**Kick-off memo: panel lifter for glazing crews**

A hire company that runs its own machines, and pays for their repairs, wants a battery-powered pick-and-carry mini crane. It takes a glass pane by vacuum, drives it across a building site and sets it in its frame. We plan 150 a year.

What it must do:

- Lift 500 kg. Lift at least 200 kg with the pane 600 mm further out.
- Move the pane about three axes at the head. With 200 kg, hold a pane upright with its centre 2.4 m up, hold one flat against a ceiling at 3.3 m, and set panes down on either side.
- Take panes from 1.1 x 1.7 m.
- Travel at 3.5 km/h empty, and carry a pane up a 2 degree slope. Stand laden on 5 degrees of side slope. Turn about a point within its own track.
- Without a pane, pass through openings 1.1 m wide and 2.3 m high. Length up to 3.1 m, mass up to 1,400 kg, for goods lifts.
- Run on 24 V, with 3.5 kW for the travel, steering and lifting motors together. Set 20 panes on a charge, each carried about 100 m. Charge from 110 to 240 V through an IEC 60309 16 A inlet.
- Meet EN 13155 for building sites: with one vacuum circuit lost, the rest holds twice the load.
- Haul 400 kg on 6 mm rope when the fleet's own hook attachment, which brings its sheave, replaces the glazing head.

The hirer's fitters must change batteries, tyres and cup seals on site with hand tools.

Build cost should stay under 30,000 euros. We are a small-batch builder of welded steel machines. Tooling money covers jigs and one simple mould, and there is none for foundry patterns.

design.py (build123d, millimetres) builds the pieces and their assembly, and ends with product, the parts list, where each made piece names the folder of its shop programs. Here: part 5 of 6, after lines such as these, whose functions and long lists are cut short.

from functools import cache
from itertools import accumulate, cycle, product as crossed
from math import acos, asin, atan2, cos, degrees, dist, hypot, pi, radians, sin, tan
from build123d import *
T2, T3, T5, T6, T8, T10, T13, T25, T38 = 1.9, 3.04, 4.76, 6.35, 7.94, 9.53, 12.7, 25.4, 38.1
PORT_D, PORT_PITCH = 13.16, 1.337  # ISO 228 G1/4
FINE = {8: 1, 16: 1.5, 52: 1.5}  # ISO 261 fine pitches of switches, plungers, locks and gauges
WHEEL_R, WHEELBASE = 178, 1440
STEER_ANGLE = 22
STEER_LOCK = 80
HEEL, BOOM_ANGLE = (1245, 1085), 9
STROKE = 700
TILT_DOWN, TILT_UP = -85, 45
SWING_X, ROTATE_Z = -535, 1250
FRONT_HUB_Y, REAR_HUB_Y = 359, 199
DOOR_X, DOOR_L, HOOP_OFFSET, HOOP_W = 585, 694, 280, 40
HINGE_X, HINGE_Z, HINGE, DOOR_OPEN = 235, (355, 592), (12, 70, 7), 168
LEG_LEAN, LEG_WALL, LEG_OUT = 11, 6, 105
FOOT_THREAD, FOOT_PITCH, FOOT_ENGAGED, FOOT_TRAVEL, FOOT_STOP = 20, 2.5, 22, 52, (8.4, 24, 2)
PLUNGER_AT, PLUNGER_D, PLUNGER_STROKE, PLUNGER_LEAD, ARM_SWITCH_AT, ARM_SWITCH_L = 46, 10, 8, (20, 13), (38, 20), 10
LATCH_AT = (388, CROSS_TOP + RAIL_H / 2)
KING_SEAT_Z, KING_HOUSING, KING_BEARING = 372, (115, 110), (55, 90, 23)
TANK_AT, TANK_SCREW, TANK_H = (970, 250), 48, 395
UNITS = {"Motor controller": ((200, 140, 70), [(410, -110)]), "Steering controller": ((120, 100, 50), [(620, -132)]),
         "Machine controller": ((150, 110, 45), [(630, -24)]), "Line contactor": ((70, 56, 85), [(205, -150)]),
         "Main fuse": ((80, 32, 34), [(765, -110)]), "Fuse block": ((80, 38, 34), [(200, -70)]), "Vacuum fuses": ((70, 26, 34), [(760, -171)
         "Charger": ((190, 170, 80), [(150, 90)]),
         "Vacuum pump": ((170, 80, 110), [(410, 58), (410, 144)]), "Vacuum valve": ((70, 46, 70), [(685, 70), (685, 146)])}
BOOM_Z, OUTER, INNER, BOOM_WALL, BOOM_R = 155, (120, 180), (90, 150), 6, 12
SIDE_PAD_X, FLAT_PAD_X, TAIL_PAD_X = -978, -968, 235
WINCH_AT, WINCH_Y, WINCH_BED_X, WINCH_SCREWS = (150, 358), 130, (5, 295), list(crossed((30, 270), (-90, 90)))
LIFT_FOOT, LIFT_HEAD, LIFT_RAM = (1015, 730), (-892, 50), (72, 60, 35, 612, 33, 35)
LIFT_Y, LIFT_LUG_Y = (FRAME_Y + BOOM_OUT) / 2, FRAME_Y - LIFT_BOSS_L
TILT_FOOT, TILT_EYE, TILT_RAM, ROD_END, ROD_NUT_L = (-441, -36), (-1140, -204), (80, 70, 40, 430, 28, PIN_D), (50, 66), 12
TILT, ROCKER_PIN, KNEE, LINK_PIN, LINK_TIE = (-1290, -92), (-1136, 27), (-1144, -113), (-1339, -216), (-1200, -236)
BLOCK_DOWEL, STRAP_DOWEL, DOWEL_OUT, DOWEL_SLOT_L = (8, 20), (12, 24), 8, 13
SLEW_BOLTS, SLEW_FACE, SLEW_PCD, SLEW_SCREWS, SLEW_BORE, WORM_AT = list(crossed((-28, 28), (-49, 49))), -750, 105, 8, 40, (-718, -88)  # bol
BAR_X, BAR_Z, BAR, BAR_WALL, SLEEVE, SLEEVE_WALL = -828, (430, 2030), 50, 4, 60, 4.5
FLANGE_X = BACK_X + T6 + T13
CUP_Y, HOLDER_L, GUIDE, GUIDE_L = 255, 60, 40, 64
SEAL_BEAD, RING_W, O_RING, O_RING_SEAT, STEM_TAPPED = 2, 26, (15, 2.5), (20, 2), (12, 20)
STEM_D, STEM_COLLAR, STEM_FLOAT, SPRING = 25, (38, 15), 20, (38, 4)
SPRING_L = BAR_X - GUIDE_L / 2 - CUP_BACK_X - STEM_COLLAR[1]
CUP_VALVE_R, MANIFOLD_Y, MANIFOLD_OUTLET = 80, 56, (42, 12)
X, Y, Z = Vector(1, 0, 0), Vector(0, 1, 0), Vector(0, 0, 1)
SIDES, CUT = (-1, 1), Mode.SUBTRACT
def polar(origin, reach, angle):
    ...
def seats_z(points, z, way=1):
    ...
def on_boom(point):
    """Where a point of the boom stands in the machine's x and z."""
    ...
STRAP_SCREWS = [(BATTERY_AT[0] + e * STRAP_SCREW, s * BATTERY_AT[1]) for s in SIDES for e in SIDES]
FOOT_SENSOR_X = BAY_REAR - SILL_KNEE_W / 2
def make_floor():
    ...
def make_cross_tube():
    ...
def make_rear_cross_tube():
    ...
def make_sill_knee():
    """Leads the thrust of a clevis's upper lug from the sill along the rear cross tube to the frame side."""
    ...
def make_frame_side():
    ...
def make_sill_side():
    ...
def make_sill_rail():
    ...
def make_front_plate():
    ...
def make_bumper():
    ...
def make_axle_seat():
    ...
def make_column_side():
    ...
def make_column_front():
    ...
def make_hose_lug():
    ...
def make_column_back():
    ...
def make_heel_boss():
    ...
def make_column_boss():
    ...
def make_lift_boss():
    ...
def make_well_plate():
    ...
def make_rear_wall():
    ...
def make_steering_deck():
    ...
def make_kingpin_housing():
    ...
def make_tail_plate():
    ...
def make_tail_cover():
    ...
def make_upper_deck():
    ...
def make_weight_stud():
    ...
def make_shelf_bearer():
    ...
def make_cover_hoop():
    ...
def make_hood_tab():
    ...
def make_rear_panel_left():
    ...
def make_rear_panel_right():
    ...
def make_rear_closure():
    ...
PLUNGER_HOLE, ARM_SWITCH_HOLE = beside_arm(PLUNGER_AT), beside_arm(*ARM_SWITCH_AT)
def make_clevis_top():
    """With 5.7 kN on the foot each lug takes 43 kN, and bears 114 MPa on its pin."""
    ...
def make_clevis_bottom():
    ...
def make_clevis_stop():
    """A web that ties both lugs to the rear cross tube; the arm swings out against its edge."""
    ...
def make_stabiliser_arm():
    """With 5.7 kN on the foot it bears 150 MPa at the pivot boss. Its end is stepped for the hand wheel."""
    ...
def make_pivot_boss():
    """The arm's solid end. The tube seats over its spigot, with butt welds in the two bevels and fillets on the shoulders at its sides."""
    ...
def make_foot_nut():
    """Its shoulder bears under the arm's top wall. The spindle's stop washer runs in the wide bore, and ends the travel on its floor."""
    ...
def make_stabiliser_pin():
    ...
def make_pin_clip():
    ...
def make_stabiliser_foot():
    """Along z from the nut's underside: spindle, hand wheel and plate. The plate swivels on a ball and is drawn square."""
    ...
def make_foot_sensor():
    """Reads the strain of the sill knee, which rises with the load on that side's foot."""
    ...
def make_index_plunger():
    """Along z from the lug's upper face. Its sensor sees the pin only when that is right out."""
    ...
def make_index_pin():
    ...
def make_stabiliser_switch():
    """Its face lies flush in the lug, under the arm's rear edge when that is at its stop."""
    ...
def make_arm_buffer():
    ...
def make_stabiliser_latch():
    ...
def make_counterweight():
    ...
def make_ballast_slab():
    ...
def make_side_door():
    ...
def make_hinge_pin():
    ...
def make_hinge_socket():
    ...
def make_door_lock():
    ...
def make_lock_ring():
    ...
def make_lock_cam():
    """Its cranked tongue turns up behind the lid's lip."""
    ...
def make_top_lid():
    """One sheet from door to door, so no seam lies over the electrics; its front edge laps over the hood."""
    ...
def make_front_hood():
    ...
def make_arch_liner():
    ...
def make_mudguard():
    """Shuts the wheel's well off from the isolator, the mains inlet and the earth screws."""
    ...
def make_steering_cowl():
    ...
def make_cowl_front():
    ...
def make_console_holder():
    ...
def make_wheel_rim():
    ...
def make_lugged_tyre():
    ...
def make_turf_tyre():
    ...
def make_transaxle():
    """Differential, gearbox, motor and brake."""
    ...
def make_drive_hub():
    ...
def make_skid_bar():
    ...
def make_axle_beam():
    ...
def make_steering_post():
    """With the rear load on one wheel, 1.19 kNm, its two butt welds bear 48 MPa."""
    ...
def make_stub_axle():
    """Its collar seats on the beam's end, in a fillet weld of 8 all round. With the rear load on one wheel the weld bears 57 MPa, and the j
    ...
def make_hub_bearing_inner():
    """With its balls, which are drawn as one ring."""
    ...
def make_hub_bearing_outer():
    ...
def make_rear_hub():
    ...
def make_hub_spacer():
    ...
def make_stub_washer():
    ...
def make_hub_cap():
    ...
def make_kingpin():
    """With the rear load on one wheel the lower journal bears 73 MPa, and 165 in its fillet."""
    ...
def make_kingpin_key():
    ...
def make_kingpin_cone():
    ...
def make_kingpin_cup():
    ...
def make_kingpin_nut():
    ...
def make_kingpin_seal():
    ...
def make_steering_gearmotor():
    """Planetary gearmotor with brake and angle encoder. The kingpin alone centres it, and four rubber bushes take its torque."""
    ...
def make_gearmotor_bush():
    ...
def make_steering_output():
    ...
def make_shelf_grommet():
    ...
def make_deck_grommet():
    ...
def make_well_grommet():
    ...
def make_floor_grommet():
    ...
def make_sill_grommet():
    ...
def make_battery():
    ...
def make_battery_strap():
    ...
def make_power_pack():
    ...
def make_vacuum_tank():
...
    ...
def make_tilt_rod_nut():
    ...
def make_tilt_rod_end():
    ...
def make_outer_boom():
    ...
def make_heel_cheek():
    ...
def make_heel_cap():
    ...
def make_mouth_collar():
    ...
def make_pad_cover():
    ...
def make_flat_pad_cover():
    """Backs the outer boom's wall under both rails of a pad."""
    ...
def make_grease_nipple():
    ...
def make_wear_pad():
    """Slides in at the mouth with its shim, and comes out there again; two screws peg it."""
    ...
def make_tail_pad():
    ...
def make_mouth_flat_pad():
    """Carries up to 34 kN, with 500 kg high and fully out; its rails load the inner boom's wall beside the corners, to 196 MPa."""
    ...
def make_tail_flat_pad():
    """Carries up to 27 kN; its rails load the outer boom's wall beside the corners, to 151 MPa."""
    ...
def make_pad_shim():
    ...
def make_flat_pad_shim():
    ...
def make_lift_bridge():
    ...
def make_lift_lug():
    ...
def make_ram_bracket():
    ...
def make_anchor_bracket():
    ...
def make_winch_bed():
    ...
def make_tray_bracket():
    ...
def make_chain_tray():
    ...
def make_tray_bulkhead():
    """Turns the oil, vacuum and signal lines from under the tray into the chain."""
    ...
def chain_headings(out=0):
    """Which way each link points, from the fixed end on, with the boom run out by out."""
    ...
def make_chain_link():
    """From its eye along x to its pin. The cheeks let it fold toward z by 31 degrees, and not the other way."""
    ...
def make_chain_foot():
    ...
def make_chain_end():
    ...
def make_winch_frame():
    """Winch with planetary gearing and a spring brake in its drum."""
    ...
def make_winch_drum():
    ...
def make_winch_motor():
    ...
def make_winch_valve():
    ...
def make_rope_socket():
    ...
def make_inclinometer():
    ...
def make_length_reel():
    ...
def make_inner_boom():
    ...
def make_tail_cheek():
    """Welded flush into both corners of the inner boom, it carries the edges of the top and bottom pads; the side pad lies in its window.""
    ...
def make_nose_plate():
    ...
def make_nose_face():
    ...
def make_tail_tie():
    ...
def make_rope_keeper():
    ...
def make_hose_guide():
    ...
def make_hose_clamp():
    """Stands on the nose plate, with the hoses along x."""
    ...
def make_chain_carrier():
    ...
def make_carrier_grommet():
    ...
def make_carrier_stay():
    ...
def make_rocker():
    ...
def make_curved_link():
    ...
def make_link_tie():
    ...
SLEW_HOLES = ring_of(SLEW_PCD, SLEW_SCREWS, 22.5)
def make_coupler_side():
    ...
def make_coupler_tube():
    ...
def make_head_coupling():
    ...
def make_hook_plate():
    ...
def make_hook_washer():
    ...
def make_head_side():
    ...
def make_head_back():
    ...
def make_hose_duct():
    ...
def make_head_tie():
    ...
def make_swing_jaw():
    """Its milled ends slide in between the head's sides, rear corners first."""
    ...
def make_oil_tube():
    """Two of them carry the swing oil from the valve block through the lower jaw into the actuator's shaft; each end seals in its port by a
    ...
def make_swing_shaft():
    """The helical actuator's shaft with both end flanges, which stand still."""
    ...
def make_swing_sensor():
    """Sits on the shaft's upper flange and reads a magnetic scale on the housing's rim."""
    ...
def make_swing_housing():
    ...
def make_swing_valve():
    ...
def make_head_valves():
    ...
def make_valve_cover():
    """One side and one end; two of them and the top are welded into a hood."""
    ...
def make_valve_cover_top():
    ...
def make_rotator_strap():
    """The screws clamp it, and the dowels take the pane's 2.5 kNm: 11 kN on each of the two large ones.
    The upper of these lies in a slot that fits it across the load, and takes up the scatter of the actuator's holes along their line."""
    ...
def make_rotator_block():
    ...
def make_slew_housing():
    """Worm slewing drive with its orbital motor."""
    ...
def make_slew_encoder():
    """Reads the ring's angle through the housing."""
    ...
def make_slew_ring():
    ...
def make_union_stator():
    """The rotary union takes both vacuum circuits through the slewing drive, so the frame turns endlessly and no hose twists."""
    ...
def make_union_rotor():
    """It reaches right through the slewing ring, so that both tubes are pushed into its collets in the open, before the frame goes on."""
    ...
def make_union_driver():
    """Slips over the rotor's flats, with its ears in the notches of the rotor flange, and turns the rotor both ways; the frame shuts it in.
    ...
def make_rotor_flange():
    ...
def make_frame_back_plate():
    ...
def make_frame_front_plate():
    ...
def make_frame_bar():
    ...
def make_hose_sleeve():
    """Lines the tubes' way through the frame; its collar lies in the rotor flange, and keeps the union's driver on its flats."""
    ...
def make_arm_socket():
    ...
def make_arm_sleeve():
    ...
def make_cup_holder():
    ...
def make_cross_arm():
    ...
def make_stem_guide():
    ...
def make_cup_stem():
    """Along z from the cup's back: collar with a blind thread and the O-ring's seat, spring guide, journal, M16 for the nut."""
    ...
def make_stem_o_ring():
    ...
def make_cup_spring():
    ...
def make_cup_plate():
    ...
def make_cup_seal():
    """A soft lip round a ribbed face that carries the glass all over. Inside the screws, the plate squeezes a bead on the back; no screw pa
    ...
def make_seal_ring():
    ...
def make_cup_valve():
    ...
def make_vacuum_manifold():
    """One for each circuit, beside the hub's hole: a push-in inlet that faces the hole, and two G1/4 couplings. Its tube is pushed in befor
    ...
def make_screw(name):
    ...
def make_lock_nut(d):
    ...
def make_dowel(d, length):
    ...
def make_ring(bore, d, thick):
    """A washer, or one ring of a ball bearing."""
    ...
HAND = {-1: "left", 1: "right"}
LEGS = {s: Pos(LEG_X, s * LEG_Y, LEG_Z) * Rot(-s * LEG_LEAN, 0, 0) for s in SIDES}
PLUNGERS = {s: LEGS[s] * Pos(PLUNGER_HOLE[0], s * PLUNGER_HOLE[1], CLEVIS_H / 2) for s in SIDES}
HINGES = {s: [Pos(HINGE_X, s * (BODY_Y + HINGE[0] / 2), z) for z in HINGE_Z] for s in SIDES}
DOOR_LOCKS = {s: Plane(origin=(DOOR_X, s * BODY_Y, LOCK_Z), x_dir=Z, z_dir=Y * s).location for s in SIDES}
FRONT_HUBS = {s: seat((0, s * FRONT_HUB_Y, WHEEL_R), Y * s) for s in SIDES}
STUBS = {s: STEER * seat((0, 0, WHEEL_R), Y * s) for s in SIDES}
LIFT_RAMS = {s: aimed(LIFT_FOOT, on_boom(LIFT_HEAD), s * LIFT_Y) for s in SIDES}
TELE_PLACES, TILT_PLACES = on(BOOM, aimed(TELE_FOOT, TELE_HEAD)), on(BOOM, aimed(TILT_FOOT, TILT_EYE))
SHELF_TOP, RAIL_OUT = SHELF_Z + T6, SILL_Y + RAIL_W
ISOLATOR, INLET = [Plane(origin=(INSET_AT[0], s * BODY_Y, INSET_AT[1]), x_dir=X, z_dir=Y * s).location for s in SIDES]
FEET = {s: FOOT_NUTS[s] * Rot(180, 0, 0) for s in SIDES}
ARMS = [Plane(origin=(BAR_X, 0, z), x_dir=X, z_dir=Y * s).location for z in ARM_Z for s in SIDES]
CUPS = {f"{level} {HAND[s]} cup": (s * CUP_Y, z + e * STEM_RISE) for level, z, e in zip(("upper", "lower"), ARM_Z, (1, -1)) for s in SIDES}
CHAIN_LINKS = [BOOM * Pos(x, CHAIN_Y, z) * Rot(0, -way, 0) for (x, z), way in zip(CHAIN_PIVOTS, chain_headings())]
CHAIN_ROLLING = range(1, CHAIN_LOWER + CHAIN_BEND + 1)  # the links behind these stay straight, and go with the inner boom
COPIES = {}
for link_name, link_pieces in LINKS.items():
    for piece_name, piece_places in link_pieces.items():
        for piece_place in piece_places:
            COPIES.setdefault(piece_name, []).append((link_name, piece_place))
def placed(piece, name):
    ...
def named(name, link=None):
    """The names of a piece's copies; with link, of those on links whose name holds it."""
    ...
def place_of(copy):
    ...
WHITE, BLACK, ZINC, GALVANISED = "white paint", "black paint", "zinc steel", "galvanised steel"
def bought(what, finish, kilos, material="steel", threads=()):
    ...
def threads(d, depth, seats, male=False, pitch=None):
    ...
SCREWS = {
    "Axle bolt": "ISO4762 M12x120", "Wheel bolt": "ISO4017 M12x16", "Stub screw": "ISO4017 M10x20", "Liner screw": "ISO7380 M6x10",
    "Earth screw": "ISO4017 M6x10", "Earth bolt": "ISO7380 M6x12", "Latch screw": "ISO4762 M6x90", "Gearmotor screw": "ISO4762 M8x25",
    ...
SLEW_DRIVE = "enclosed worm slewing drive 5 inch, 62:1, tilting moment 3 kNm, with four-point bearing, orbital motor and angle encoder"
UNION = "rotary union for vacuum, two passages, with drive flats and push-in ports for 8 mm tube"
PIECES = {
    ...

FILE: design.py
    "Slew encoder": bought(SLEW_DRIVE, "black plastic", 0.1, "PA6"),
    "Slew ring": bought(SLEW_DRIVE, BLACK, 6, threads=threads(10, 22, seats_z(SLEW_HOLES, SLEW_FACE - FLANGE_X))),
    "Union stator": bought(UNION, "aluminium", 0.2, "aluminium"),
    "Union rotor": bought(UNION, "steel", 0.9),
    "Vacuum manifold": bought("vacuum manifold with a push-in inlet for 8 mm tube and two G1/4 couplings", "black paint", 0.2, "aluminium"),
    "Cup valve": bought("vacuum shut-off valve with filter and water trap, G1/4", "black plastic", 0.3, "brass", threads(PORT_D, 12, [Location()], True, PORT_PITCH)),
}
PIECES["Cover screw"]["finish"] = WHITE
PIECES["Cup stem"]["threads"] = threads(*STEM_TAPPED, seats_z([(0, 0)], 0, -1)) + threads(16, 25, seats_z([(0, 0)], STEM_COLLAR[1] + SPRING_L + GUIDE_L + 28), True)
PIECES["Clevis top"]["threads"] = threads(16, T13, seats_z([PLUNGER_HOLE], T13 / 2), pitch=FINE[16])
PIECES["Clevis bottom"]["threads"] = threads(8, T13, seats_z([ARM_SWITCH_HOLE], T13 / 2), pitch=FINE[8])
PIECES["Cup plate"]["threads"] = threads(PORT_D, T13, seats_z([(CUP_VALVE_R, 0)], T13), pitch=PORT_PITCH)


def screws(name):
    return placed(make_screw(SCREWS[name]), name)


if __name__ == "__main__":
    assembly = Compound(children=[
        *placed(make_floor(), "Floor"),  # Floor
        *placed(make_cross_tube(), "Cross tube"),  # Cross tube
        *placed(make_rear_cross_tube(), "Rear cross tube"),  # Rear cross tube
        *placed(make_sill_knee(), "Sill knee"),  # Sill knee
        *placed(make_frame_side(), "Frame side"),  # Frame side
        *placed(make_sill_side(), "Sill side"),  # Sill side
        *placed(make_sill_rail(), "Sill rail"),  # Sill rail
        *placed(make_front_plate(), "Front plate"),  # Front plate
        *placed(make_bumper(), "Bumper"),  # Bumper
        *placed(make_axle_seat(), "Axle seat"),  # Axle seat
        *placed(make_column_side(), "Column side"),  # Column side
        *placed(make_column_front(), "Column front"),  # Column front
        *placed(make_hose_lug(), "Hose lug"),  # Hose lug
        *placed(make_column_back(), "Column back"),  # Column back
        *placed(make_heel_boss(), "Heel boss"),  # Heel boss
        *placed(make_column_boss(), "Column boss"),  # Column boss
        *placed(make_lift_boss(), "Lift boss"),  # Lift boss
        *placed(make_well_plate(), "Well plate"),  # Well plate
        *placed(make_rear_wall(), "Rear wall"),  # Rear wall
        *placed(make_steering_deck(), "Steering deck"),  # Steering deck
        *placed(make_kingpin_housing(), "Kingpin housing"),  # Kingpin housing
        *placed(make_tail_plate(), "Tail plate"),  # Tail plate
        *placed(make_upper_deck(), "Upper deck"),  # Upper deck
        *placed(make_weight_stud(), "Weight stud"),  # Weight stud
        *placed(make_shelf_bearer(), "Shelf bearer"),  # Shelf bearer
        *placed(make_cover_hoop(), "Cover hoop"),  # Cover hoop
        *placed(make_hood_tab(), "Hood tab"),  # Hood tab
        *placed(make_rear_panel_left(), "Rear panel left"),  # Rear panel left
        *placed(make_rear_panel_right(), "Rear panel right"),  # Rear panel right
        *placed(make_rear_closure(), "Rear closure"),  # Rear closure
        *placed(make_clevis_top(), "Clevis top"),  # Clevis top
        *placed(make_clevis_bottom(), "Clevis bottom"),  # Clevis bottom
        *placed(make_clevis_stop(), "Clevis stop"),  # Clevis stop
        *placed(make_floor_grommet(), "Floor grommet"),  # Floor grommet
        *placed(make_sill_grommet(), "Sill grommet"),  # Sill grommet
        *placed(make_well_grommet(), "Well grommet"),  # Well grommet
        *placed(make_deck_grommet(), "Deck grommet"),  # Deck grommet
        *placed(make_heel_bush(), "Heel bush"),  # Heel bush
        *placed(make_kingpin_cup(), "Kingpin cup"),  # Kingpin cup
        *placed(make_transaxle(), "Transaxle"),  # Transaxle
        *placed(make_skid_bar(), "Skid bar"),  # Skid bar
        *screws("Axle bolt"),  # Axle bolt
        *placed(make_lock_nut(12), "Axle nut"),  # Axle nut
        *placed(make_arch_liner(), "Arch liner"),  # Arch liner
        *placed(make_mudguard(), "Mudguard"),  # Mudguard
        *screws("Liner screw"),  # Liner screw
        *placed(make_earth_lug(), "Earth lug"),  # Earth lug
        *screws("Earth screw"),  # Earth screw
        *screws("Earth bolt"),  # Earth bolt
        *placed(make_lock_nut(6), "Earth nut"),  # Earth nut
        *placed(make_stabiliser_pin(), "Stabiliser pin"),  # Stabiliser pin
        *placed(make_ring(17, 50, 3), "Pin washer"),  # Pin washer
        *placed(make_pin_clip(), "Pin clip"),  # Pin clip
        *placed(make_index_plunger(), "Index plunger"),  # Index plunger
        *placed(make_index_pin(), "Index pin"),  # Index pin
        *placed(make_stabiliser_switch(), "Stabiliser switch"),  # Stabiliser switch
        *placed(make_foot_sensor(), "Foot sensor"),  # Foot sensor
        *screws("Foot sensor screw"),  # Foot sensor screw
        *placed(make_arm_buffer(), "Arm buffer"),  # Arm buffer
        *placed(make_ring(6.4, 12, 0.5), "Latch washer"),  # Latch washer
        *screws("Latch screw"),  # Latch screw
        *placed(make_lock_nut(6), "Latch nut"),  # Latch nut
        *placed(make_steering_gearmotor(), "Steering gearmotor"),  # Steering gearmotor
        *placed(make_gearmotor_bush(), "Gearmotor bush"),  # Gearmotor bush
        *screws("Gearmotor screw"),  # Gearmotor screw
        *placed(make_tail_cover(), "Tail cover"),  # Tail cover
        *screws("Tail screw"),  # Tail screw
        *placed(make_battery(), "Battery"),  # Battery
        *placed(make_battery_strap(), "Battery strap"),  # Battery strap
        *placed(make_power_pack(), "Power pack"),  # Power pack
        *placed(make_vacuum_tank(), "Vacuum tank"),  # Vacuum tank
        *screws("Floor screw"),  # Floor screw
        *screws("Tank screw"),  # Tank screw
        *placed(make_equipment_shelf(), "Equipment shelf"),  # Equipment shelf
        *placed(make_shelf_grommet(), "Shelf grommet"),  # Shelf grommet
        *screws("Shelf screw"),  # Shelf screw
        *placed(make_motor_controller(), "Motor controller"),  # Motor controller
        *placed(make_steering_controller(), "Steering controller"),  # Steering controller
        *placed(make_machine_controller(), "Machine controller"),  # Machine controller
        *placed(make_line_contactor(), "Line contactor"),  # Line contactor
        *placed(make_main_fuse(), "Main fuse"),  # Main fuse
        *placed(make_fuse_block(), "Fuse block"),  # Fuse block
        *placed(make_vacuum_fuses(), "Vacuum fuses"),  # Vacuum fuses
        *placed(make_charger(), "Charger"),  # Charger
        *placed(make_vacuum_pump(), "Vacuum pump"),  # Vacuum pump
        *placed(make_vacuum_valve(), "Vacuum valve"),  # Vacuum valve
        *placed(make_alarm_sounder(), "Alarm sounder"),  # Alarm sounder
        *screws("Unit screw"),  # Unit screw
        *placed(make_board_standoff(), "Board standoff"),  # Board standoff
        *placed(make_vacuum_board(), "Vacuum board"),  # Vacuum board
        *screws("Board screw"),  # Board screw
        *placed(make_valve_bank(), "Valve bank"),  # Valve bank
        *screws("Valve bank screw"),  # Valve bank screw
        *placed(make_ballast_slab(), "Ballast slab"),  # Ballast slab
        *placed(make_counterweight(), "Counterweight"),  # Counterweight
        *placed(make_ring(17, 30, 3), "Weight washer"),  # Weight washer
        *placed(make_lock_nut(16), "Weight nut"),  # Weight nut
        *placed(make_lift_foot_pin(), "Lift foot pin"),  # Lift foot pin
        *placed(make_keeper_flag(), "Keeper flag"),  # Keeper flag
        *screws("Flag screw"),  # Flag screw
        *placed(make_steering_cowl(), "Steering cowl"),  # Steering cowl
        *placed(make_cowl_front(), "Cowl front"),  # Cowl front
        *screws("Cowl screw"),  # Cowl screw
        *placed(make_radio_receiver(), "Radio receiver"),  # Radio receiver
        *screws("Receiver screw"),  # Receiver screw
        *placed(make_vacuum_gauge(), "Vacuum gauge"),  # Vacuum gauge
        *placed(make_gauge_ring(), "Gauge ring"),  # Gauge ring
        *placed(make_stop_button(), "Stop button"),  # Stop button
        *placed(make_stop_button_nut(), "Stop button nut"),  # Stop button nut
        *placed(make_console_holder(), "Console holder"),  # Console holder
        *screws("Holder screw"),  # Holder screw
        *placed(make_radio_console(), "Radio console"),  # Radio console
        *placed(make_console_guard(), "Console guard"),  # Console guard
        *placed(make_top_lid(), "Top lid"),  # Top lid
        *placed(make_side_door(), "Side door"),  # Side door
        *placed(make_hinge_pin(), "Hinge pin"),  # Hinge pin
        *placed(make_hinge_socket(), "Hinge socket"),  # Hinge socket
        *placed(make_door_lock(), "Door lock"),  # Door lock
        *placed(make_lock_ring(), "Lock ring"),  # Lock ring
        *placed(make_lock_cam(), "Lock cam"),  # Lock cam
        *placed(make_front_hood(), "Front hood"),  # Front hood
        *placed(make_charging_inlet(), "Charging inlet"),  # Charging inlet
        *placed(make_isolator(), "Isolator"),  # Isolator
        *screws("Inset screw"),  # Inset screw
        *screws("Cover screw"),  # Cover screw
        *placed(make_isolator_handle(), "Isolator handle"),  # Isolator handle
        *placed(make_drive_hub(), "Drive hub"),  # Drive hub
        *placed(make_wheel_rim(), "Wheel rim"),  # Wheel rim
        *placed(make_lugged_tyre(), "Lugged tyre"),  # Lugged tyre
        *screws("Wheel bolt"),  # Wheel bolt
        *placed(make_axle_beam(), "Axle beam"),  # Axle beam
        *placed(make_steering_post(), "Steering post"),  # Steering post
        *placed(make_stub_axle(), "Stub axle"),  # Stub axle
        *placed(make_kingpin(), "Kingpin"),  # Kingpin
        *placed(make_kingpin_seal(), "Kingpin seal"),  # Kingpin seal
        *placed(make_kingpin_cone(), "Kingpin cone"),  # Kingpin cone
        *placed(make_kingpin_nut(), "Kingpin nut"),  # Kingpin nut
        *placed(make_kingpin_key(), "Kingpin key"),  # Kingpin key
        *placed(make_steering_output(), "Steering output"),  # Steering output
        *placed(make_hub_bearing_inner(), "Hub bearing inner"),  # Hub bearing inner
        *placed(make_hub_spacer(), "Hub spacer"),  # Hub spacer
        *placed(make_stub_washer(), "Stub washer"),  # Stub washer
        *screws("Stub screw"),  # Stub screw
        *placed(make_rear_hub(), "Rear hub"),  # Rear hub
        *placed(make_hub_bearing_outer(), "Hub bearing outer"),  # Hub bearing outer
        *placed(make_hub_cap(), "Hub cap"),  # Hub cap
        *placed(make_turf_tyre(), "Turf tyre"),  # Turf tyre
        *placed(make_stabiliser_arm(), "Stabiliser arm"),  # Stabiliser arm
        *placed(make_pivot_boss(), "Pivot boss"),  # Pivot boss
        *placed(make_foot_nut(), "Foot nut"),  # Foot nut
        *placed(make_stabiliser_foot(), "Stabiliser foot"),  # Stabiliser foot
        *placed(make_ring(*FOOT_STOP), "Foot stop"),  # Foot stop
        *screws("Foot stop screw"),  # Foot stop screw
        *placed(make_stabiliser_latch(), "Stabiliser latch"),  # Stabiliser latch
        *placed(make_outer_boom(), "Outer boom"),  # Outer boom
        *placed(make_heel_cheek(), "Heel cheek"),  # Heel cheek
        *placed(make_heel_cap(), "Heel cap"),  # Heel cap
        *placed(make_mouth_collar(), "Mouth collar"),  # Mouth collar
        *placed(make_pad_cover(), "Pad cover"),  # Pad cover
        *placed(make_flat_pad_cover(), "Flat pad cover"),  # Flat pad cover
        *placed(make_lift_bridge(), "Lift bridge"),  # Lift bridge
        *placed(make_lift_lug(), "Lift lug"),  # Lift lug
        *placed(make_ram_bracket(), "Ram bracket"),  # Ram bracket
        *placed(make_anchor_bracket(), "Anchor bracket"),  # Anchor bracket
        *placed(make_bracket_spacer(), "Bracket spacer"),  # Bracket spacer
        *placed(make_winch_bed(), "Winch bed"),  # Winch bed
        *placed(make_tray_bracket(), "Tray bracket"),  # Tray bracket
        *placed(make_pad_shim(), "Pad shim"),  # Pad shim
        *placed(make_wear_pad(), "Wear pad"),  # Wear pad
        *placed(make_flat_pad_shim(), "Flat pad shim"),  # Flat pad shim
        *placed(make_mouth_flat_pad(), "Mouth flat pad"),  # Mouth flat pad
        *screws("Side pad screw"),  # Side pad screw
        *screws("Flat pad screw"),  # Flat pad screw
        *placed(make_grease_nipple(), "Grease nipple"),  # Grease nipple
        *placed(make_wide_pin(), "Wide pin"),  # Wide pin
        *placed(make_pin_cap(), "Pin cap"),  # Pin cap
        *screws("Cap screw"),  # Cap screw
        *placed(make_heel_pin(), "Heel pin"),  # Heel pin
        *placed(make_lift_head_pin(), "Lift head pin"),  # Lift head pin
        *placed(make_chain_tray(), "Chain tray"),  # Chain tray
        *screws("Tray screw"),  # Tray screw
        *placed(make_chain_foot(), "Chain foot"),  # Chain foot
        *placed(make_chain_link(), "Chain link"),  # Chain link
        *placed(make_tray_bulkhead(), "Tray bulkhead"),  # Tray bulkhead
        *screws("Chain screw"),  # Chain screw
        *placed(make_winch_frame(), "Winch frame"),  # Winch frame
        *placed(make_winch_motor(), "Winch motor"),  # Winch motor
        *placed(make_winch_valve(), "Winch valve"),  # Winch valve
        *screws("Winch bolt"),  # Winch bolt
        *placed(make_rope_socket(), "Rope socket"),  # Rope socket
        *screws("Socket bolt"),  # Socket bolt
        *placed(make_lock_nut(16), "Socket nut"),  # Socket nut
        *placed(make_inclinometer(), "Inclinometer"),  # Inclinometer
        *placed(make_length_reel(), "Length reel"),  # Length reel
        *screws("Sensor screw"),  # Sensor screw
        *placed(make_telescope_barrel(), "Telescope barrel"),  # Telescope barrel
        *placed(make_winch_drum(), "Winch drum"),  # Winch drum
        *placed(make_lift_barrel(), "Lift barrel"),  # Lift barrel
        *placed(make_lift_rod(), "Lift rod"),  # Lift rod
        *placed(make_inner_boom(), "Inner boom"),  # Inner boom
        *placed(make_nose_plate(), "Nose plate"),  # Nose plate
        *placed(make_nose_face(), "Nose face"),  # Nose face
        *placed(make_tail_tie(), "Tail tie"),  # Tail tie
        *placed(make_wide_boss(), "Wide boss"),  # Wide boss
        *placed(make_nose_spacer(), "Nose spacer"),  # Nose spacer
        *placed(make_rope_keeper(), "Rope keeper"),  # Rope keeper
        *placed(make_hose_guide(), "Hose guide"),  # Hose guide
        *placed(make_carrier_stay(), "Carrier stay"),  # Carrier stay
        *placed(make_chain_carrier(), "Chain carrier"),  # Chain carrier
        *placed(make_carrier_grommet(), "Carrier grommet"),  # Carrier grommet
        *placed(make_pin_bush(), "Pin bush"),  # Pin bush
        *placed(make_tail_pad(), "Tail pad"),  # Tail pad
        *placed(make_tail_flat_pad(), "Tail flat pad"),  # Tail flat pad
        *placed(make_tail_cheek(), "Tail cheek"),  # Tail cheek
        *screws("Tail pad screw"),  # Tail pad screw
        *placed(make_hose_clamp(), "Hose clamp"),  # Hose clamp
        *screws("Clamp screw"),  # Clamp screw
        *placed(make_nose_pin(), "Nose pin"),  # Nose pin
        *placed(make_chain_end(), "Chain end"),  # Chain end
        *screws("Chain end screw"),  # Chain end screw
        *placed(make_telescope_rod(), "Telescope rod"),  # Telescope rod
        *placed(make_rocker(), "Rocker"),  # Rocker
        *placed(make_rocker_boss(), "Rocker boss"),  # Rocker boss
        *placed(make_knee_boss(), "Knee boss"),  # Knee boss
        *placed(make_curved_link(), "Curved link"),  # Curved link
        *placed(make_link_tie(), "Link tie"),  # Link tie
        *placed(make_link_pin(), "Link pin"),  # Link pin
        *placed(make_tilt_barrel(), "Tilt barrel"),  # Tilt barrel
        *placed(make_tilt_rod(), "Tilt rod"),  # Tilt rod
        *placed(make_tilt_rod_end(), "Tilt rod end"),  # Tilt rod end
        *placed(make_tilt_rod_nut(), "Tilt rod nut"),  # Tilt rod nut
        *placed(make_coupler_side(), "Coupler side"),  # Coupler side
        *placed(make_coupler_tube(), "Coupler tube"),  # Coupler tube
        *placed(make_head_coupling(), "Head coupling"),  # Head coupling
        *screws("Coupling screw"),  # Coupling screw
        *placed(make_head_pin(), "Head pin"),  # Head pin
        *placed(make_hook_plate(), "Hook plate"),  # Hook plate
        *placed(make_hook_washer(), "Hook washer"),  # Hook washer
        *screws("Hook bolt"),  # Hook bolt
        *placed(make_lock_nut(12), "Hook nut"),  # Hook nut
        *placed(make_head_side(), "Head side"),  # Head side
        *placed(make_head_back(), "Head back"),  # Head back
        *placed(make_hose_duct(), "Hose duct"),  # Hose duct
        *placed(make_head_tie(), "Head tie"),  # Head tie
        *placed(make_swing_jaw(), "Swing jaw"),  # Swing jaw
        *screws("Jaw bolt"),  # Jaw bolt
        *placed(make_swing_shaft(), "Swing shaft"),  # Swing shaft
        *placed(make_swing_sensor(), "Swing sensor"),  # Swing sensor
        *placed(make_oil_tube(), "Oil tube"),  # Oil tube
        *screws("Swing screw"),  # Swing screw
        *placed(make_swing_valve(), "Swing valve"),  # Swing valve
        *placed(make_head_valves(), "Head valves"),  # Head valves
        *screws("Valve screw"),  # Valve screw
        *placed(make_valve_cover(), "Valve cover"),  # Valve cover
        *placed(make_valve_cover_top(), "Valve cover top"),  # Valve cover top
        *screws("Valve cover screw"),  # Valve cover screw
        *placed(make_swing_housing(), "Swing housing"),  # Swing housing
        *placed(make_rotator_strap(), "Rotator strap"),  # Rotator strap
        *screws("Block bolt"),  # Block bolt
        *screws("Strap bolt"),  # Strap bolt
        *placed(make_dowel(*BLOCK_DOWEL), "Block dowel"),  # Block dowel
        *placed(make_dowel(*STRAP_DOWEL), "Strap dowel"),  # Strap dowel
        *placed(make_rotator_block(), "Rotator block"),  # Rotator block
        *placed(make_slew_housing(), "Slew housing"),  # Slew housing
        *placed(make_slew_encoder(), "Slew encoder"),  # Slew encoder
        *screws("Slew screw"),  # Slew screw
        *placed(make_union_stator(), "Union stator"),  # Union stator
        *screws("Union screw"),  # Union screw
        *placed(make_union_rotor(), "Union rotor"),  # Union rotor
        *placed(make_union_driver(), "Union driver"),  # Union driver
        *placed(make_slew_ring(), "Slew ring"),  # Slew ring
        *placed(make_rotor_flange(), "Rotor flange"),  # Rotor flange
        *screws("Flange screw"),  # Flange screw
        *placed(make_frame_back_plate(), "Frame back plate"),  # Frame back plate
        *screws("Frame bolt"),  # Frame bolt
        *placed(make_hose_sleeve(), "Hose sleeve"),  # Hose sleeve
        *placed(make_frame_bar(), "Frame bar"),  # Frame bar
        *placed(make_arm_socket(), "Arm socket"),  # Arm socket
        *placed(make_frame_front_plate(), "Frame front plate"),  # Frame front plate
        *placed(make_vacuum_manifold(), "Vacuum manifold"),  # Vacuum manifold
        *screws("Manifold screw"),  # Manifold screw
        *placed(make_arm_sleeve(), "Arm sleeve"),  # Arm sleeve
        *placed(make_cross_arm(), "Cross arm"),  # Cross arm
        *placed(make_cup_holder(), "Cup holder"),  # Cup holder
        *placed(make_stem_guide(), "Stem guide"),  # Stem guide
        *screws("Lock bolt"),  # Lock bolt
        *placed(make_lock_nut(10), "Lock nut"),  # Lock nut
        *placed(make_cup_plate(), "Cup plate"),  # Cup plate
        *placed(make_cup_seal(), "Cup seal"),  # Cup seal
        *placed(make_seal_ring(), "Seal ring"),  # Seal ring
        *screws("Seal screw"),  # Seal screw
        *placed(make_cup_valve(), "Cup valve"),  # Cup valve
        *screws("Stem screw"),  # Stem screw
        *placed(make_stem_o_ring(), "Stem O-ring"),  # Stem O-ring
        *placed(make_cup_stem(), "Cup stem"),  # Cup stem
        *placed(make_cup_spring(), "Cup spring"),  # Cup spring
        *placed(make_ring(17, 30, 3), "Stem washer"),  # Stem washer
        *placed(make_lock_nut(16), "Stem nut"),  # Stem nut
    ])

    # ------------------------------------------------------------ joins

    def joined(how, a, *others):
        """Joins copy to copy in turn; the shorter list goes round again."""
        first = named(a) if isinstance(a, str) else a
        lists = [named(b) if isinstance(b, str) else b for b in others]
        return [[p, q, how] for second in lists for p, q, _ in zip(cycle(first), cycle(second), max(first, second, key=len))]

    def weld(a, *others):  # MAG fillet welds
        return joined("weld", a, *others)

    def weld_across(a, b):
        return [[p, q, "weld"] for p in named(a) for q in named(b)]

    def twice(copies):
        return [c for c in copies for _ in SIDES]

    joins = [
        *weld("Floor", "Cross tube", "Rear cross tube", "Frame side", "Sill side", "Column side"),
        *weld("Frame side", "Cross tube", "Rear cross tube"), *weld_across("Cover hoop", "Sill rail"),
        *weld("Frame side", "Front plate", "Axle seat", named("Lift boss", "chassis"), "Well plate", "Rear wall", "Steering deck", "Tail plate", "Upper deck",
              "Rear closure", "Shelf bearer"),
        *weld(twice(named("Frame side")), "Weight stud"),
        *weld("Column side", "Column front", "Column back", "Heel boss", "Column boss", "Well plate", "Steering deck"),
        *weld("Sill side", "Sill rail", "Clevis top", "Clevis bottom"), *weld("Rear cross tube", "Sill side", "Clevis top", "Clevis stop"),
        *weld("Clevis stop", "Clevis top", "Clevis bottom", "Sill side"), *weld("Sill knee", "Sill side", "Rear cross tube", "Frame side"),

        *weld("Arch liner", "Mudguard"), *weld("Front hood", "Hinge pin"), *weld(twice(named("Side door")), "Hinge socket"),
        *weld(["Rear panel left-1", "Rear panel right-1"], "Sill rail", "Rear closure"),
        *weld("Front plate", "Bumper", named("Hood tab")[:2]), *weld(["Cover hoop-1"], named("Hood tab")[2:]),
        *weld("Steering deck", "Kingpin housing"), *weld("Column front", "Hose lug"),
        *weld("Axle beam", "Stub axle", "Steering post"), *weld("Steering post", "Kingpin"),
        *weld("Stabiliser arm", "Pivot boss", "Foot nut"),
        *weld("Keeper flag", named("Lift foot pin") + named("Heel pin") + named("Lift head pin")),
        *weld("Outer boom", "Heel cheek", "Heel cap", "Mouth collar", "Flat pad cover", "Ram bracket", "Anchor bracket", "Winch bed", "Tray bracket"),
        *weld("Mouth collar", "Pad cover", named("Lift boss", "boom"), "Lift bridge"), *weld("Lift bridge", "Lift lug"),
        *weld("Bracket spacer", ["Ram bracket-1", "Anchor bracket-1"]),
        *weld("Nose plate", "Inner boom", "Nose face", "Tail tie", named("Wide boss", "inner boom"), "Rope keeper"), *weld(twice(named("Nose plate")), "Nose spacer"),
        *weld("Inner boom", "Tail cheek"), *weld(["Nose plate-1"], "Hose guide", "Carrier stay"), *weld("Carrier stay", "Chain carrier"),
        *weld("Rocker", "Rocker boss", "Knee boss"), *weld("Curved link", named("Wide boss", "link"), "Link tie"),
        *weld_across("Coupler side", "Coupler tube"), *weld("Head side", "Head back", "Head tie"), *weld("Head back", "Hose duct"),
        *weld("Steering cowl", "Cowl front"), *weld("Valve cover", "Valve cover top"), *weld(["Valve cover-1"], ["Valve cover-2"]),
        *weld("Frame bar", "Frame back plate", "Frame front plate", "Arm socket"), *weld(twice(named("Arm sleeve")), "Cross arm"), *weld("Cup holder", "Stem guide"),
        *joined("press", "Heel boss", "Heel bush"),
        *joined("press", twice(["Wide boss-1", "Rocker boss-1", "Knee boss-1", "Wide boss-2"]), "Pin bush"),
        *joined("press", "Kingpin housing", "Kingpin cup"), *joined("press", "Kingpin", "Kingpin seal"),
        *joined("press", twice(named("Rear hub")), "Hub bearing outer"), *joined("press", "Rear hub", "Hub cap"),
        *joined("press", "Wheel rim", named("Lugged tyre") + named("Turf tyre")),  # the beads are levered over the rim, and the foam holds them
        *joined("press", "Chain carrier", "Carrier grommet"), *joined("press", "Steering gearmotor", "Gearmotor bush"),
        *joined("press", "Rotator block", "Block dowel"), *joined("press", "Swing housing", "Strap dowel"),
        *joined("overmould", "Cup seal", "Seal ring"),  # vulcanised on in the mould
        *joined("linked", named("Chain link", "inner boom")[:-1], named("Chain link", "inner boom")[1:]),
        *joined("magnet", "Radio console", "Console holder"),
    ]

    # ------------------------------------------------------------ joints

    ALONG = Vector(-1, 0, 0).rotate(Axis.Y, BOOM_ANGLE)
    UP = Z.rotate(Axis.Y, BOOM_ANGLE)

    def way_of(place):
        return (place * Pos(0, 0, 1)).position - place.position

    def at_side(point, y=0):
        return point[0], y, point[1]

    def at_boom(point, y=0):
        return at_side(on_boom(point), y)

    def hinge(name, base, moves, at, axis=Y, limits=None, **more):
        return {"name": name, "type": "hinge", "on": base, "moves": moves, "at": at, "axis": axis, **({"range": limits} if limits else {}), **more}

    def slide(name, base, moves, at, axis, limits, **more):
        return {"name": name, "type": "slide", "on": base, "moves": moves, "at": at, "axis": axis, "range": limits, **more}

    def swept(angle_at, limits):
        """The range of a link whose heading follows another joint."""
        turns = [(angle_at(0) - angle_at(limits[0] + k * (limits[1] - limits[0]) / 20) + 180) % 360 - 180 for k in range(21)]
        return [min(turns), max(turns)]

    def lift_heading(luff):
        return heading(LIFT_FOOT, polar(HEEL, hypot(*LIFT_HEAD), heading((0, 0), LIFT_HEAD) - BOOM_ANGLE - luff))

    def chain_folds(out=0):
        """How far each rolling link is folded against the one before it."""
        ways = chain_headings(out)
        return {k: ways[k] - ways[k - 1] for k in CHAIN_ROLLING}

    def chain_body(k):
        return COPIES["Chain link"][k][0]

    TILT_RANGE, FOOT_TURNS = [TILT_DOWN, TILT_UP], 360 * FOOT_TRAVEL / FOOT_PITCH
    joints = [
        *[hinge(f"{HAND[s]} drive", "chassis", f"front {HAND[s]} wheel", FRONT_HUBS[s].position, -Y) for s in SIDES],
        hinge("steer", "chassis", "steering", (WHEELBASE, 0, KING_SEAT_Z + KING_HOUSING[1] / 2), Z, [-STEER_LOCK - STEER_ANGLE, STEER_LOCK - STEER_ANGLE]),
        *[hinge(f"rear {HAND[s]} wheel", "steering", f"rear {HAND[s]} wheel", (STUBS[s] * Pos(0, 0, REAR_HUB_Y - 30)).position, way_of(STUBS[-1])) for s in SIDES],
        *[hinge(f"{HAND[s]} latch", "chassis", f"{HAND[s]} latch", at_side(LATCH_AT, s * (RAIL_OUT + T5 / 2)), holds_by=[washer, latch])
          for s, washer, latch in zip(SIDES, named("Latch washer"), named("Stabiliser latch"))],
        *[slide(f"{HAND[s]} index", "chassis", f"{HAND[s]} index", PLUNGERS[s].position, way_of(PLUNGERS[s]), [0, PLUNGER_STROKE], holds_by=[plunger, pin])
          for s, plunger, pin in zip(SIDES, named("Index plunger"), named("Index pin"))],
        *[hinge(f"{HAND[s]} stabiliser", "chassis", f"{HAND[s]} stabiliser", LEGS[s].position, way_of(LEGS[s]) * -s, [0, LEG_OUT],
                after={f"{HAND[s]} latch": 130, f"{HAND[s]} index": PLUNGER_STROKE}, holds_by=[latch, arm])
          for s, latch, arm in zip(SIDES, named("Stabiliser latch"), named("Stabiliser arm"))],
        *[{"name": f"{HAND[s]} foot", "type": "screw", "on": f"{HAND[s]} stabiliser", "moves": f"{HAND[s]} foot", "at": FEET[s].position,
           "axis": way_of(FEET[s]), "pitch": FOOT_PITCH, "range": [0, FOOT_TURNS]} for s in SIDES],  # level ground takes 20 of the 52 mm
        *[hinge(f"{HAND[s]} door", "chassis", f"{HAND[s]} door", HINGES[s][0].position, Z * s, [0, DOOR_OPEN], lifts_off=True,
                after={f"{HAND[s]} lock": 90, f"{HAND[s]} latch": 90}, holds_by=[cam, "Top lid-1"]) for s, cam in zip(SIDES, named("Lock cam"))],
        *[hinge(f"{HAND[s]} lock", f"{HAND[s]} door", f"{HAND[s]} lock", DOOR_LOCKS[s].position, Y * s, [0, 90], holds_by=[lock, cam])
          for s, lock, cam in zip(SIDES, named("Door lock"), named("Lock cam"))],
        hinge("isolator", "chassis", "isolator", ISOLATOR.position, Y, [0, 90], holds_by=["Isolator-1", "Isolator handle-1"]),
        # The controller keeps head and frame clear of the hood: below level, and with the cups facing down, the boom is run out
        hinge("luff", "chassis", "boom", at_side(HEEL), Y, LUFF_RANGE, after={"telescope": STROKE, "tilt": -LUFF_RANGE[0], "rotate": 90}),
        *[hinge(f"{HAND[s]} lift foot", "chassis", f"{HAND[s]} lift barrel", at_side(LIFT_FOOT, s * LIFT_Y), Y, swept(lift_heading, LUFF_RANGE)) for s in SIDES],
        *[slide(f"{HAND[s]} lift ram", f"{HAND[s]} lift barrel", f"{HAND[s]} lift rod", (LIFT_RAMS[s][0] * Pos(0, 0, LIFT_RAM[3])).position, way_of(LIFT_RAMS[s][0]),
                [length - ram_length(LIFT_FOOT, LIFT_HEAD) for length in LIFT_LENGTHS]) for s in SIDES],
        hinge("winch", "boom", "winch drum", at_boom(WINCH_AT)),
        slide("telescope", "boom", "inner boom", at_boom((FLAT_PAD_X, BOOM_Z)), ALONG, [0, STROKE]),
        # A link folds from 1 degree past straight to 31; the first lies on the tray
        *[hinge(f"chain {k}", chain_body(k - 1), chain_body(k), CHAIN_LINKS[k].position, -Y, [-fold - (k > 1), 31 - fold], limp=True) for k, fold in chain_folds().items()],
        hinge("tilt", "inner boom", "head", at_boom(TILT), Y, TILT_RANGE, after={"telescope": STROKE, "rotate": 90}),
        hinge("rocker", "inner boom", "rocker", at_boom(ROCKER_PIN), Y, swept(lambda t: heading(ROCKER_PIN, linkage(t)[1]), TILT_RANGE)),
        hinge("knee", "rocker", "link", at_boom(KNEE), Y, swept(lambda t: heading(*linkage(t)[:2]) - heading(ROCKER_PIN, linkage(t)[1]), TILT_RANGE)),
        hinge("tilt foot", "inner boom", "tilt barrel", at_boom(TILT_FOOT), Y, swept(lambda t: heading(TILT_FOOT, linkage(t)[2]), TILT_RANGE)),
        slide("tilt ram", "tilt barrel", "tilt rod", (TILT_PLACES[0] * Pos(0, 0, TILT_RAM[3])).position, way_of(TILT_PLACES[0]),
              [length - dist(TILT_FOOT, TILT_EYE) for length in TILT_LENGTHS]),
        hinge("swing", "head", "swing", (SWING_X, 0, ROTATE_Z), Z, [-90, 90]),
        hinge("rotate", "swing", "cup frame", (SLEW_FACE, 0, ROTATE_Z), -X),
        # Cross arms are set in steps of 100 by their index bolts, and the round stems may turn a little; neither is listed
        *[slide(name, "cup frame", name, (BAR_X, *p), X, [0, STEM_FLOAT]) for name, p in CUPS.items()],
    ]
    loops = [
        *[{"between": [f"{HAND[s]} lift rod", "boom"], "at": at_boom(LIFT_HEAD, s * LIFT_Y), "axis": Y} for s in SIDES],
        *[{"between": [chain_body(CHAIN_ROLLING[-1]), "inner boom"], "at": at.position, "axis": Y} for at in CHAIN_LINKS[CHAIN_ROLLING[-1]:][:2]],
        {"between": ["link", "head"], "at": at_boom(LINK_PIN), "axis": Y},
        {"between": ["tilt rod", "link"], "at": at_boom(TILT_EYE), "axis": Y},
    ]
    stops = [
        *[{"joint": f"{HAND[s]} stabiliser", "at": 0, "between": [arm, buffer]} for s, arm, buffer in zip(SIDES, named("Stabiliser arm"), named("Arm buffer"))],
        *[{"joint": f"{HAND[s]} stabiliser", "at": LEG_OUT, "between": [arm, stop]} for s, arm, stop in zip(SIDES, named("Pivot boss"), named("Clevis stop"))],
        *[{"joint": f"{HAND[s]} foot", "at": at, "between": [*named(piece, f"{HAND[s]} foot"), nut]} for s, nut in zip(SIDES, named("Foot nut"))
          for at, piece in ((0, "Stabiliser foot"), (FOOT_TURNS, "Foot stop"))],
        *[{"joint": f"{HAND[s]} door", "at": 0, "between": [door, "Cover hoop-2"]} for s, door in zip(SIDES, named("Side door"))],
        *[{"joint": name, "at": at, "between": [*named(piece, name), guide]} for name, guide in zip(CUPS, named("Stem guide"))
          for at, piece in ((0, "Stem washer"), (STEM_FLOAT, "Cup stem"))],
    ]

    # Luff: two bores of 60 on a lever of 0.29 to 0.42 m, relieved at 165 bar; the speed is what 4 l/min give on the longest lever.
    #   Both cylinders share the load, though one is named
    # Telescope: bore 40, relieved at 135 bar out and 230 bar in
    # Tilt: bore 70 at 230 bar, on a lever of 0.12 m as it stands and 0.068 m at both ends; rated is what it gives there, where 500 kg ask 5.7 kNm at most
    # The brakes of the cylinders and of the swing actuator are their holding valves, and that of the slewing drive is its worm
    drives = [
        *[{"joint": f"{HAND[s]} drive", "by": ["Transaxle-1", hub], "rated": 85, "peak": 300, "speed": 360, "brake": True, "with": f"{HAND[-s]} drive"}
          for s, hub in zip(SIDES, named("Drive hub"))],
        {"joint": "steer", "by": ["Steering gearmotor-1", "Steering output-1"], "rated": 380, "peak": 550, "speed": 25, "brake": True},
        {"joint": "luff", "by": ["Lift barrel-1", "Lift rod-1"], "rated": 24000, "peak": 27000, "speed": 1.6, "brake": True},
        {"joint": "telescope", "by": ["Telescope barrel-1", "Telescope rod-1"], "rated": 14000, "peak": 17000, "speed": 50, "brake": True},
        {"joint": "tilt", "by": ["Tilt barrel-1", "Tilt rod-1"], "rated": 6000, "peak": 10000, "speed": 5, "brake": True},
        {"joint": "swing", "by": ["Swing shaft-1", "Swing housing-1"], "rated": 3000, "peak": 3200, "speed": 6, "brake": True},
        {"joint": "rotate", "by": ["Slew housing-1", "Slew ring-1"], "rated": 500, "peak": 700, "speed": 9, "brake": True},
        # The winch serves a hook block that is pinned on in place of the head; here its rope is parked and its drum is drawn full
        {"joint": "winch", "by": ["Winch frame-1", "Winch drum-1"], "rated": 360, "peak": 450, "speed": 105, "brake": True},
    ]

    # ------------------------------------------------------------ order of assembly

    def listed(what):
        return named(what) if isinstance(what, str) and what in COPIES else [what] if isinstance(what, str) else what

    def put(what, way=Z, travel=1200):
        return [{"put": listed(what), "from": way, "travel": travel}]

    def lay(what, way=Z, travel=1200):
        """One copy after the other."""
        return [step for copy in listed(what) for step in put(copy, way, travel)]

    def sideways(what, travel=500):
        """Each copy from its own side."""
        return [step for copy in listed(what) for step in put(copy, Y * (1 if place_of(copy).position.Y > 0 else -1), travel)]

    def along(what, travel=60, sense=1):
        """Each copy along its own axis; those that come the same way share a step."""
        ways = {}
        for copy in listed(what):
            ways.setdefault(tuple(round(v * sense, 6) + 0.0 for v in way_of(place_of(copy))), []).append(copy)
        return [step for way, copies in ways.items() for step in put(copies, way, travel)]

    def group(name, *steps):
        return [{"group": name, "steps": [step for some in steps for step in some]}]

    def members(steps):
        return [copy for step in steps for copy in (members(step["steps"]) if "group" in step else step["put"]) if copy[0] != "@"]

    def pin(copy, cap):
        return along(copy, 300, -1) + along(f"Pin cap-{cap}", 20) + along(f"Cap screw-{cap}", 25)

    def flag(copy, number):
        return group(copy.lower(), put(copy), along(f"Keeper flag-{number}")) + put(f"@{copy.lower()}", way_of(place_of(copy)), 200) + along(f"Flag screw-{number}")

    def fit_wheel(link, tyre):
        out = way_of(place_of(named(tyre, link)[0]))
        return group(link, put(named("Wheel rim", link)), put(named(tyre, link), out, 200)) + put(f"@{link}", out, 200) + along(named("Wheel bolt", link))

    def fit_hub(s):
        link, k, out = f"rear {HAND[s]} wheel", (s + 1) // 2, way_of(STUBS[s])
        inner, outer = named("Hub bearing inner")[2 * k:2 * k + 2], named("Hub bearing outer", link)
        return (group(f"{HAND[s]} hub", put(named("Rear hub", link)), put([inner[0], outer[0]], -out, 60), put(named("Hub spacer")[k], out, 90),
                      put([inner[1], outer[1]], out, 60))
                + put(f"@{HAND[s]} hub", out, 120) + along(named("Stub washer")[k]) + along(named("Stub screw")[k]) + along(named("Hub cap", link)))

    def fit_cup(name, k):
        mine = lambda piece: named(piece, name)
        return (group(name, put(mine("Cup plate")), group(f"{name} seal", put(mine("Seal ring")), along(mine("Cup seal"))), put(f"@{name} seal", -X, 60),
                      along(mine("Seal screw")),
                      along(mine("Cup valve"), 150), along(mine("Stem O-ring")), along(mine("Cup stem")), along(mine("Stem screw")), along(mine("Cup spring"), 260))
                + group(f"{name} holder", put(f"Cup holder-{k}"), put(f"Stem guide-{k}", X, 100))
                + put(f"@{name} holder", way_of(ARMS[k - 1]), 200) + along(f"Lock bolt-{k + 2}", 90) + along(f"Lock nut-{k + 2}")
                + put(f"@{name}", -X, 200) + along(mine("Stem washer")) + along(mine("Stem nut")))

    def fit_door(s):
        link, k = f"{HAND[s]} door", (s + 1) // 2
        return (group(link, put(named("Side door", link)), put(named("Hinge socket", link), Y * s, 30), along(named("Door lock", link), 30),
                      along(named("Lock ring", link), 30), along(named("Lock cam")[k], 40, -1))
                + [{"put": [f"@{link}"], "path": [(0, 0, 25), (3.5, 0, 0), (0, s * 300, 0)]}])

    def fit_pad(shim, pad, s):
        """With the inner boom run out a little, a pad and its shim slide in at the mouth."""
        return (group(pad.lower(), put(shim), along(pad, 20))
                + [{"put": [f"@{pad.lower()}"], "path": [ALONG * 180, Y * s * 300], "aside": {copy: ALONG * 300 for copy in members(inner_boom)}}])

    inner_boom = group("inner boom", put("Inner boom"), sideways("Tail cheek"),
                       *[group(f"{HAND[s]} nose plate", put(named("Nose plate")[k]), along(named("Nose spacer")[2 * k:2 * k + 2])) for k, s in enumerate(SIDES)],
                       put("@left nose plate", -Y), put("Nose face", Y), put("Tail tie", Y), put("@right nose plate", Y), put("Wide boss-1", Y),
                       put("Rope keeper", Y), put("Hose guide", -Y), put("Carrier stay", -Y), put("Chain carrier", -Y),
                       put("Carrier grommet-1", ALONG, 20), put("Carrier grommet-2", -ALONG, 20), along(named("Pin bush", "inner boom"), 40, -1),
                       along(named("Pad shim", "inner boom"), 20), along("Tail pad", 20), along(named("Flat pad shim", "inner boom"), 20), along("Tail flat pad", 20),
                       along("Tail pad screw", 20))

    # Each weldment is welded, bored and coated before anything is fitted to it; the order lists its plates where it goes in
    order = [
        *put("Floor"), *put("Cross tube"), *put("Rear cross tube"),
        *group("column", put("Column side-1"), put("Column front", Y), put("Column back", Y), put("Column side-2", Y), put("Heel boss", Y),
               along("Column boss"), along("Hose lug")),
        *put("@column"), *put("Rear wall", X), *put("Steering deck", X), *put("Kingpin housing"),
        *[step for k, s in enumerate(SIDES) for step in group(f"{HAND[s]} frame side", put(named("Frame side")[k]), along(named("Lift boss")[k]),
                                                              along(named("Weight stud")[2 * k:2 * k + 2], 300))],
        *put("@left frame side"), *put("@right frame side"), *put("Shelf bearer"), *put("Well plate", -X, 400), *put("Tail plate"), *put("Upper deck", X),
        *put("Axle seat", -Z), *put("Front plate", -X), *put("Bumper", -X), *put("Sill side"), *put("Sill knee"),
        *sideways("Clevis bottom"), *sideways("Clevis stop"), *sideways("Clevis top"),
        *sideways("Sill rail"),
        *put("Cover hoop"), *sideways("Hood tab"), *put("Rear closure"), *put("Rear panel left", -Y), *put("Rear panel right", Y),
        *put("Well grommet", Z, 20), *put("Deck grommet", Z, 20), *put("Floor grommet", Z, 20), *along("Sill grommet", 20),
        *along("Heel bush", 60, -1), *along("Kingpin cup", 250, -1),
        *[step for k, s in enumerate(SIDES) for step in group(f"{HAND[s]} arch", put(named("Arch liner")[k]), put(named("Mudguard")[k], Y * s, 50))
          + put(f"@{HAND[s]} arch", Y * s, 300)],
        *along("Liner screw", 20), *along("Earth lug-1", 20), *along("Earth screw", 20), *along("Arm buffer", 30),
        *put(["Transaxle-1", *named("Drive hub")], -Z, 500), *put("Skid bar", -Z, 200), *along("Axle bolt", 170),
        *[{"put": named("Axle nut")[2 * k:2 * k + 2], "path": [(0, 0, 30), (0, s * 300, 0)]} for k, s in enumerate(SIDES)],
        *group("steering axle", put("Axle beam"), along("Stub axle"), put("Steering post"), put("Kingpin"), put("Kingpin seal", Z, 250),
               put("Kingpin cone-1", Z, 250), fit_hub(-1), fit_hub(1)),
        *put("@steering axle", -Z, 300), *put("Kingpin cone-2", Z, 250), *put("Kingpin nut", Z, 250), *put("Kingpin key", X.rotate(Axis.Z, STEER_ANGLE), 15),
        *put("Tail cover", X, 30), *along("Tail screw", 15), *put("Valve bank", X, 400), *along("Valve bank screw", 25),
        *group("steering drive", put(["Steering gearmotor-1", "Steering output-1"]), put("Gearmotor bush", -Z, 100)), *put("@steering drive", Z, 300),
        *along("Gearmotor screw", 30),
        *[step for s in SIDES for step in fit_wheel(f"front {HAND[s]} wheel", "Lugged tyre") + fit_wheel(f"rear {HAND[s]} wheel", "Turf tyre")],
        *[step for k, s in enumerate(SIDES) for step in group(f"{HAND[s]} stabiliser", put(named("Stabiliser arm")[k]), put(named("Pivot boss")[k], X, 50),
                                                              along(named("Foot nut")[k], 100, -1), along(named("Stabiliser foot")[k], 100),
                                                              along(named("Foot stop")[k], 20), along(named("Foot stop screw")[k], 30))
          + lay([f"@{HAND[s]} stabiliser", named("Pin washer")[k]], (Y * s).rotate(Axis.X, -s * LEG_LEAN), 120)],
        *along("Stabiliser pin", 110, -1), *put("Pin clip", -X, 60), *along("Stabiliser switch", 30),
        *[{"put": named(name), "path": [(0, 0, 20), (DOOR_X - FOOT_SENSOR_X, 0, 0), (0, 0, 600)]} for name in ("Foot sensor", "Foot sensor screw")],
        *[step for s, plunger, index in zip(SIDES, named("Index plunger"), named("Index pin")) for step in put([plunger, index], way_of(PLUNGERS[s]), 40)],
        *[{"put": [tank], "path": [(0, 0, 5), (DOOR_X - TANK_AT[0], 0, 0), (0, 0, 600)]} for tank in named("Vacuum tank")], *along("Tank screw", 25),
        *put("Power pack", Z, 600), *along(named("Floor screw")[len(STRAP_SCREWS):], 20),
        *sideways("Stabiliser latch", 30), *along("Latch washer", 20), *along("Latch screw", 100), *along("Latch nut", 12),
        *group("shelf", put("Equipment shelf"), put("Shelf grommet", Z, 20), put("Board standoff", Z, 20), put("Vacuum board", Z, 30), along("Board screw", 10),
               *[put(name, Z, 150) for name in UNITS], along("Unit screw", 12)),
        {"put": ["@shelf"], "path": [(0, 0, 5), (-1100, 0, 0)]}, *along("Shelf screw", 15),
        *[step for s, battery, strap in zip(SIDES, named("Battery"), named("Battery strap"))
          for step in group(f"{HAND[s]} battery", put(battery), put(strap, Z, 320)) + [{"put": [f"@{HAND[s]} battery"], "path": [(0, 0, 125), (0, s * 300, 0)]}]],
        *along(named("Floor screw")[:len(STRAP_SCREWS)], 20),
        *group("cowl", put("Steering cowl"), put("Cowl front", -X, 30), put("Radio receiver", Z, 30), put("Alarm sounder", Z, 30),
               along("Receiver screw", 15), put("Stop button", X, 60), along("Stop button nut"), along("Vacuum gauge"), along("Gauge ring")),
        *put("@cowl", Z, 250), *along("Cowl screw", 15),
        *sideways("Ballast slab", 300), *sideways("Counterweight", 200), *along("Weight washer"), *along("Weight nut"),
        *group("hood", put("Front hood"), sideways("Hinge pin", 30), put(["Isolator-1", "Isolator handle-1"], -Y, 80), along("Charging inlet", 70), along("Inset screw", 12),
               along("Earth bolt", 20), along("Earth lug-2", 20), along("Earth nut", 20)),
        *put("@hood", Z, 600), *fit_door(-1), *fit_door(1), *put("Top lid", Z, 100), *along("Cover screw", 15),
        *group("outer boom", put("Outer boom"), sideways("Heel cheek"), put("Heel cap", -ALONG), sideways("Mouth collar"), along("Pad cover"), along("Flat pad cover"),
               along(named("Lift boss", "boom")),
               sideways("Lift bridge"), sideways("Lift lug"), group("left bracket", put("Ram bracket"), along("Bracket spacer-1")), put("@left bracket", -Y),
               group("right bracket", put("Anchor bracket"), along("Bracket spacer-2")), put("@right bracket", Y), put("Winch bed", UP), put("Tray bracket", -Y),
               inner_boom, put("@inner boom", ALONG, 1400), *map(fit_pad, named("Pad shim", "boom") + named("Flat pad shim", "boom"),
                                                                named("Wear pad") + named("Mouth flat pad"), SIDES * 2),
               along("Side pad screw", 40), along("Flat pad screw", 30), along("Grease nipple", 10), along("Hose clamp"), along("Clamp screw", 15),
               [{"put": ["Telescope barrel-1", "Telescope rod-1"], "path": [tuple(UP * 60), tuple(-ALONG * 54), tuple(UP * 300)]}], pin("Wide pin-1", 1),
               along("Nose pin-1", 300, -1), [{"put": ["Pin cap-2"], "path": [(0, -12, 0), tuple(-ALONG * 40), tuple(-UP * 30), (0, -200, 0)]}],
               along("Cap screw-2", 200),
               put("Chain tray", -Y, 150), along("Tray screw", 15), put("Tray bulkhead", UP, 100),
               group("chain", put("Chain foot"), [{"put": [copy], "in_place": "opened"} for copy in named("Chain link") + named("Chain end")]),
               put("@chain", UP, 400), along("Chain screw", 15), along("Chain end screw", 15),
               put(["Winch frame-1", "Winch drum-1", "Winch motor-1", "Winch valve-1"], UP, 300), along("Winch bolt", 30), put("Rope socket", -Y, 30),
               along("Socket bolt", 60), along("Socket nut"),
               along("Inclinometer"), along("Length reel"), along("Sensor screw", 15)),
        *[step for k in (1, 2) for step in put([f"Lift barrel-{k}", f"Lift rod-{k}"], Z, 300) + flag(f"Lift foot pin-{k}", k)],
        *put("@outer boom", UP, 600), *flag("Heel pin-1", 3), *flag("Lift head pin-1", 4), *flag("Lift head pin-2", 5),
        *put("Console holder", -Y, 200), *along("Holder screw", 20), {"put": ["Radio console-1", "Console guard-1"], "path": [(0, 0, 20), (0, -200, 0)]},
        *group("rocker", put("Rocker"), put("Rocker boss", Y), put("Knee boss", Y), along(named("Pin bush", "rocker"), 40, -1)),
        *put("@rocker", -UP, 200), *pin("Nose pin-2", 3),
        *put(["Tilt barrel-1", "Tilt rod-1", "Tilt rod end-1", "Tilt rod nut-1"], -UP, 150), *pin("Nose pin-3", 4),
        *group("link", put("Curved link-1"), put("Wide boss-2", Y), put("Link tie", Y), put("Curved link-2", Y), along(named("Pin bush", "link"), 40, -1)),
        *put("@link", -UP, 200), *pin("Link pin-1", 5), *pin("Link pin-2", 6),
        *group("coupler", put("Coupler side-1"), put("Coupler tube", Y), put("Coupler side-2", Y), along("Head coupling"), along("Coupling screw", 25)),
        *put("@coupler", -X, 300), *pin("Wide pin-2", 7), *pin("Wide pin-3", 8),
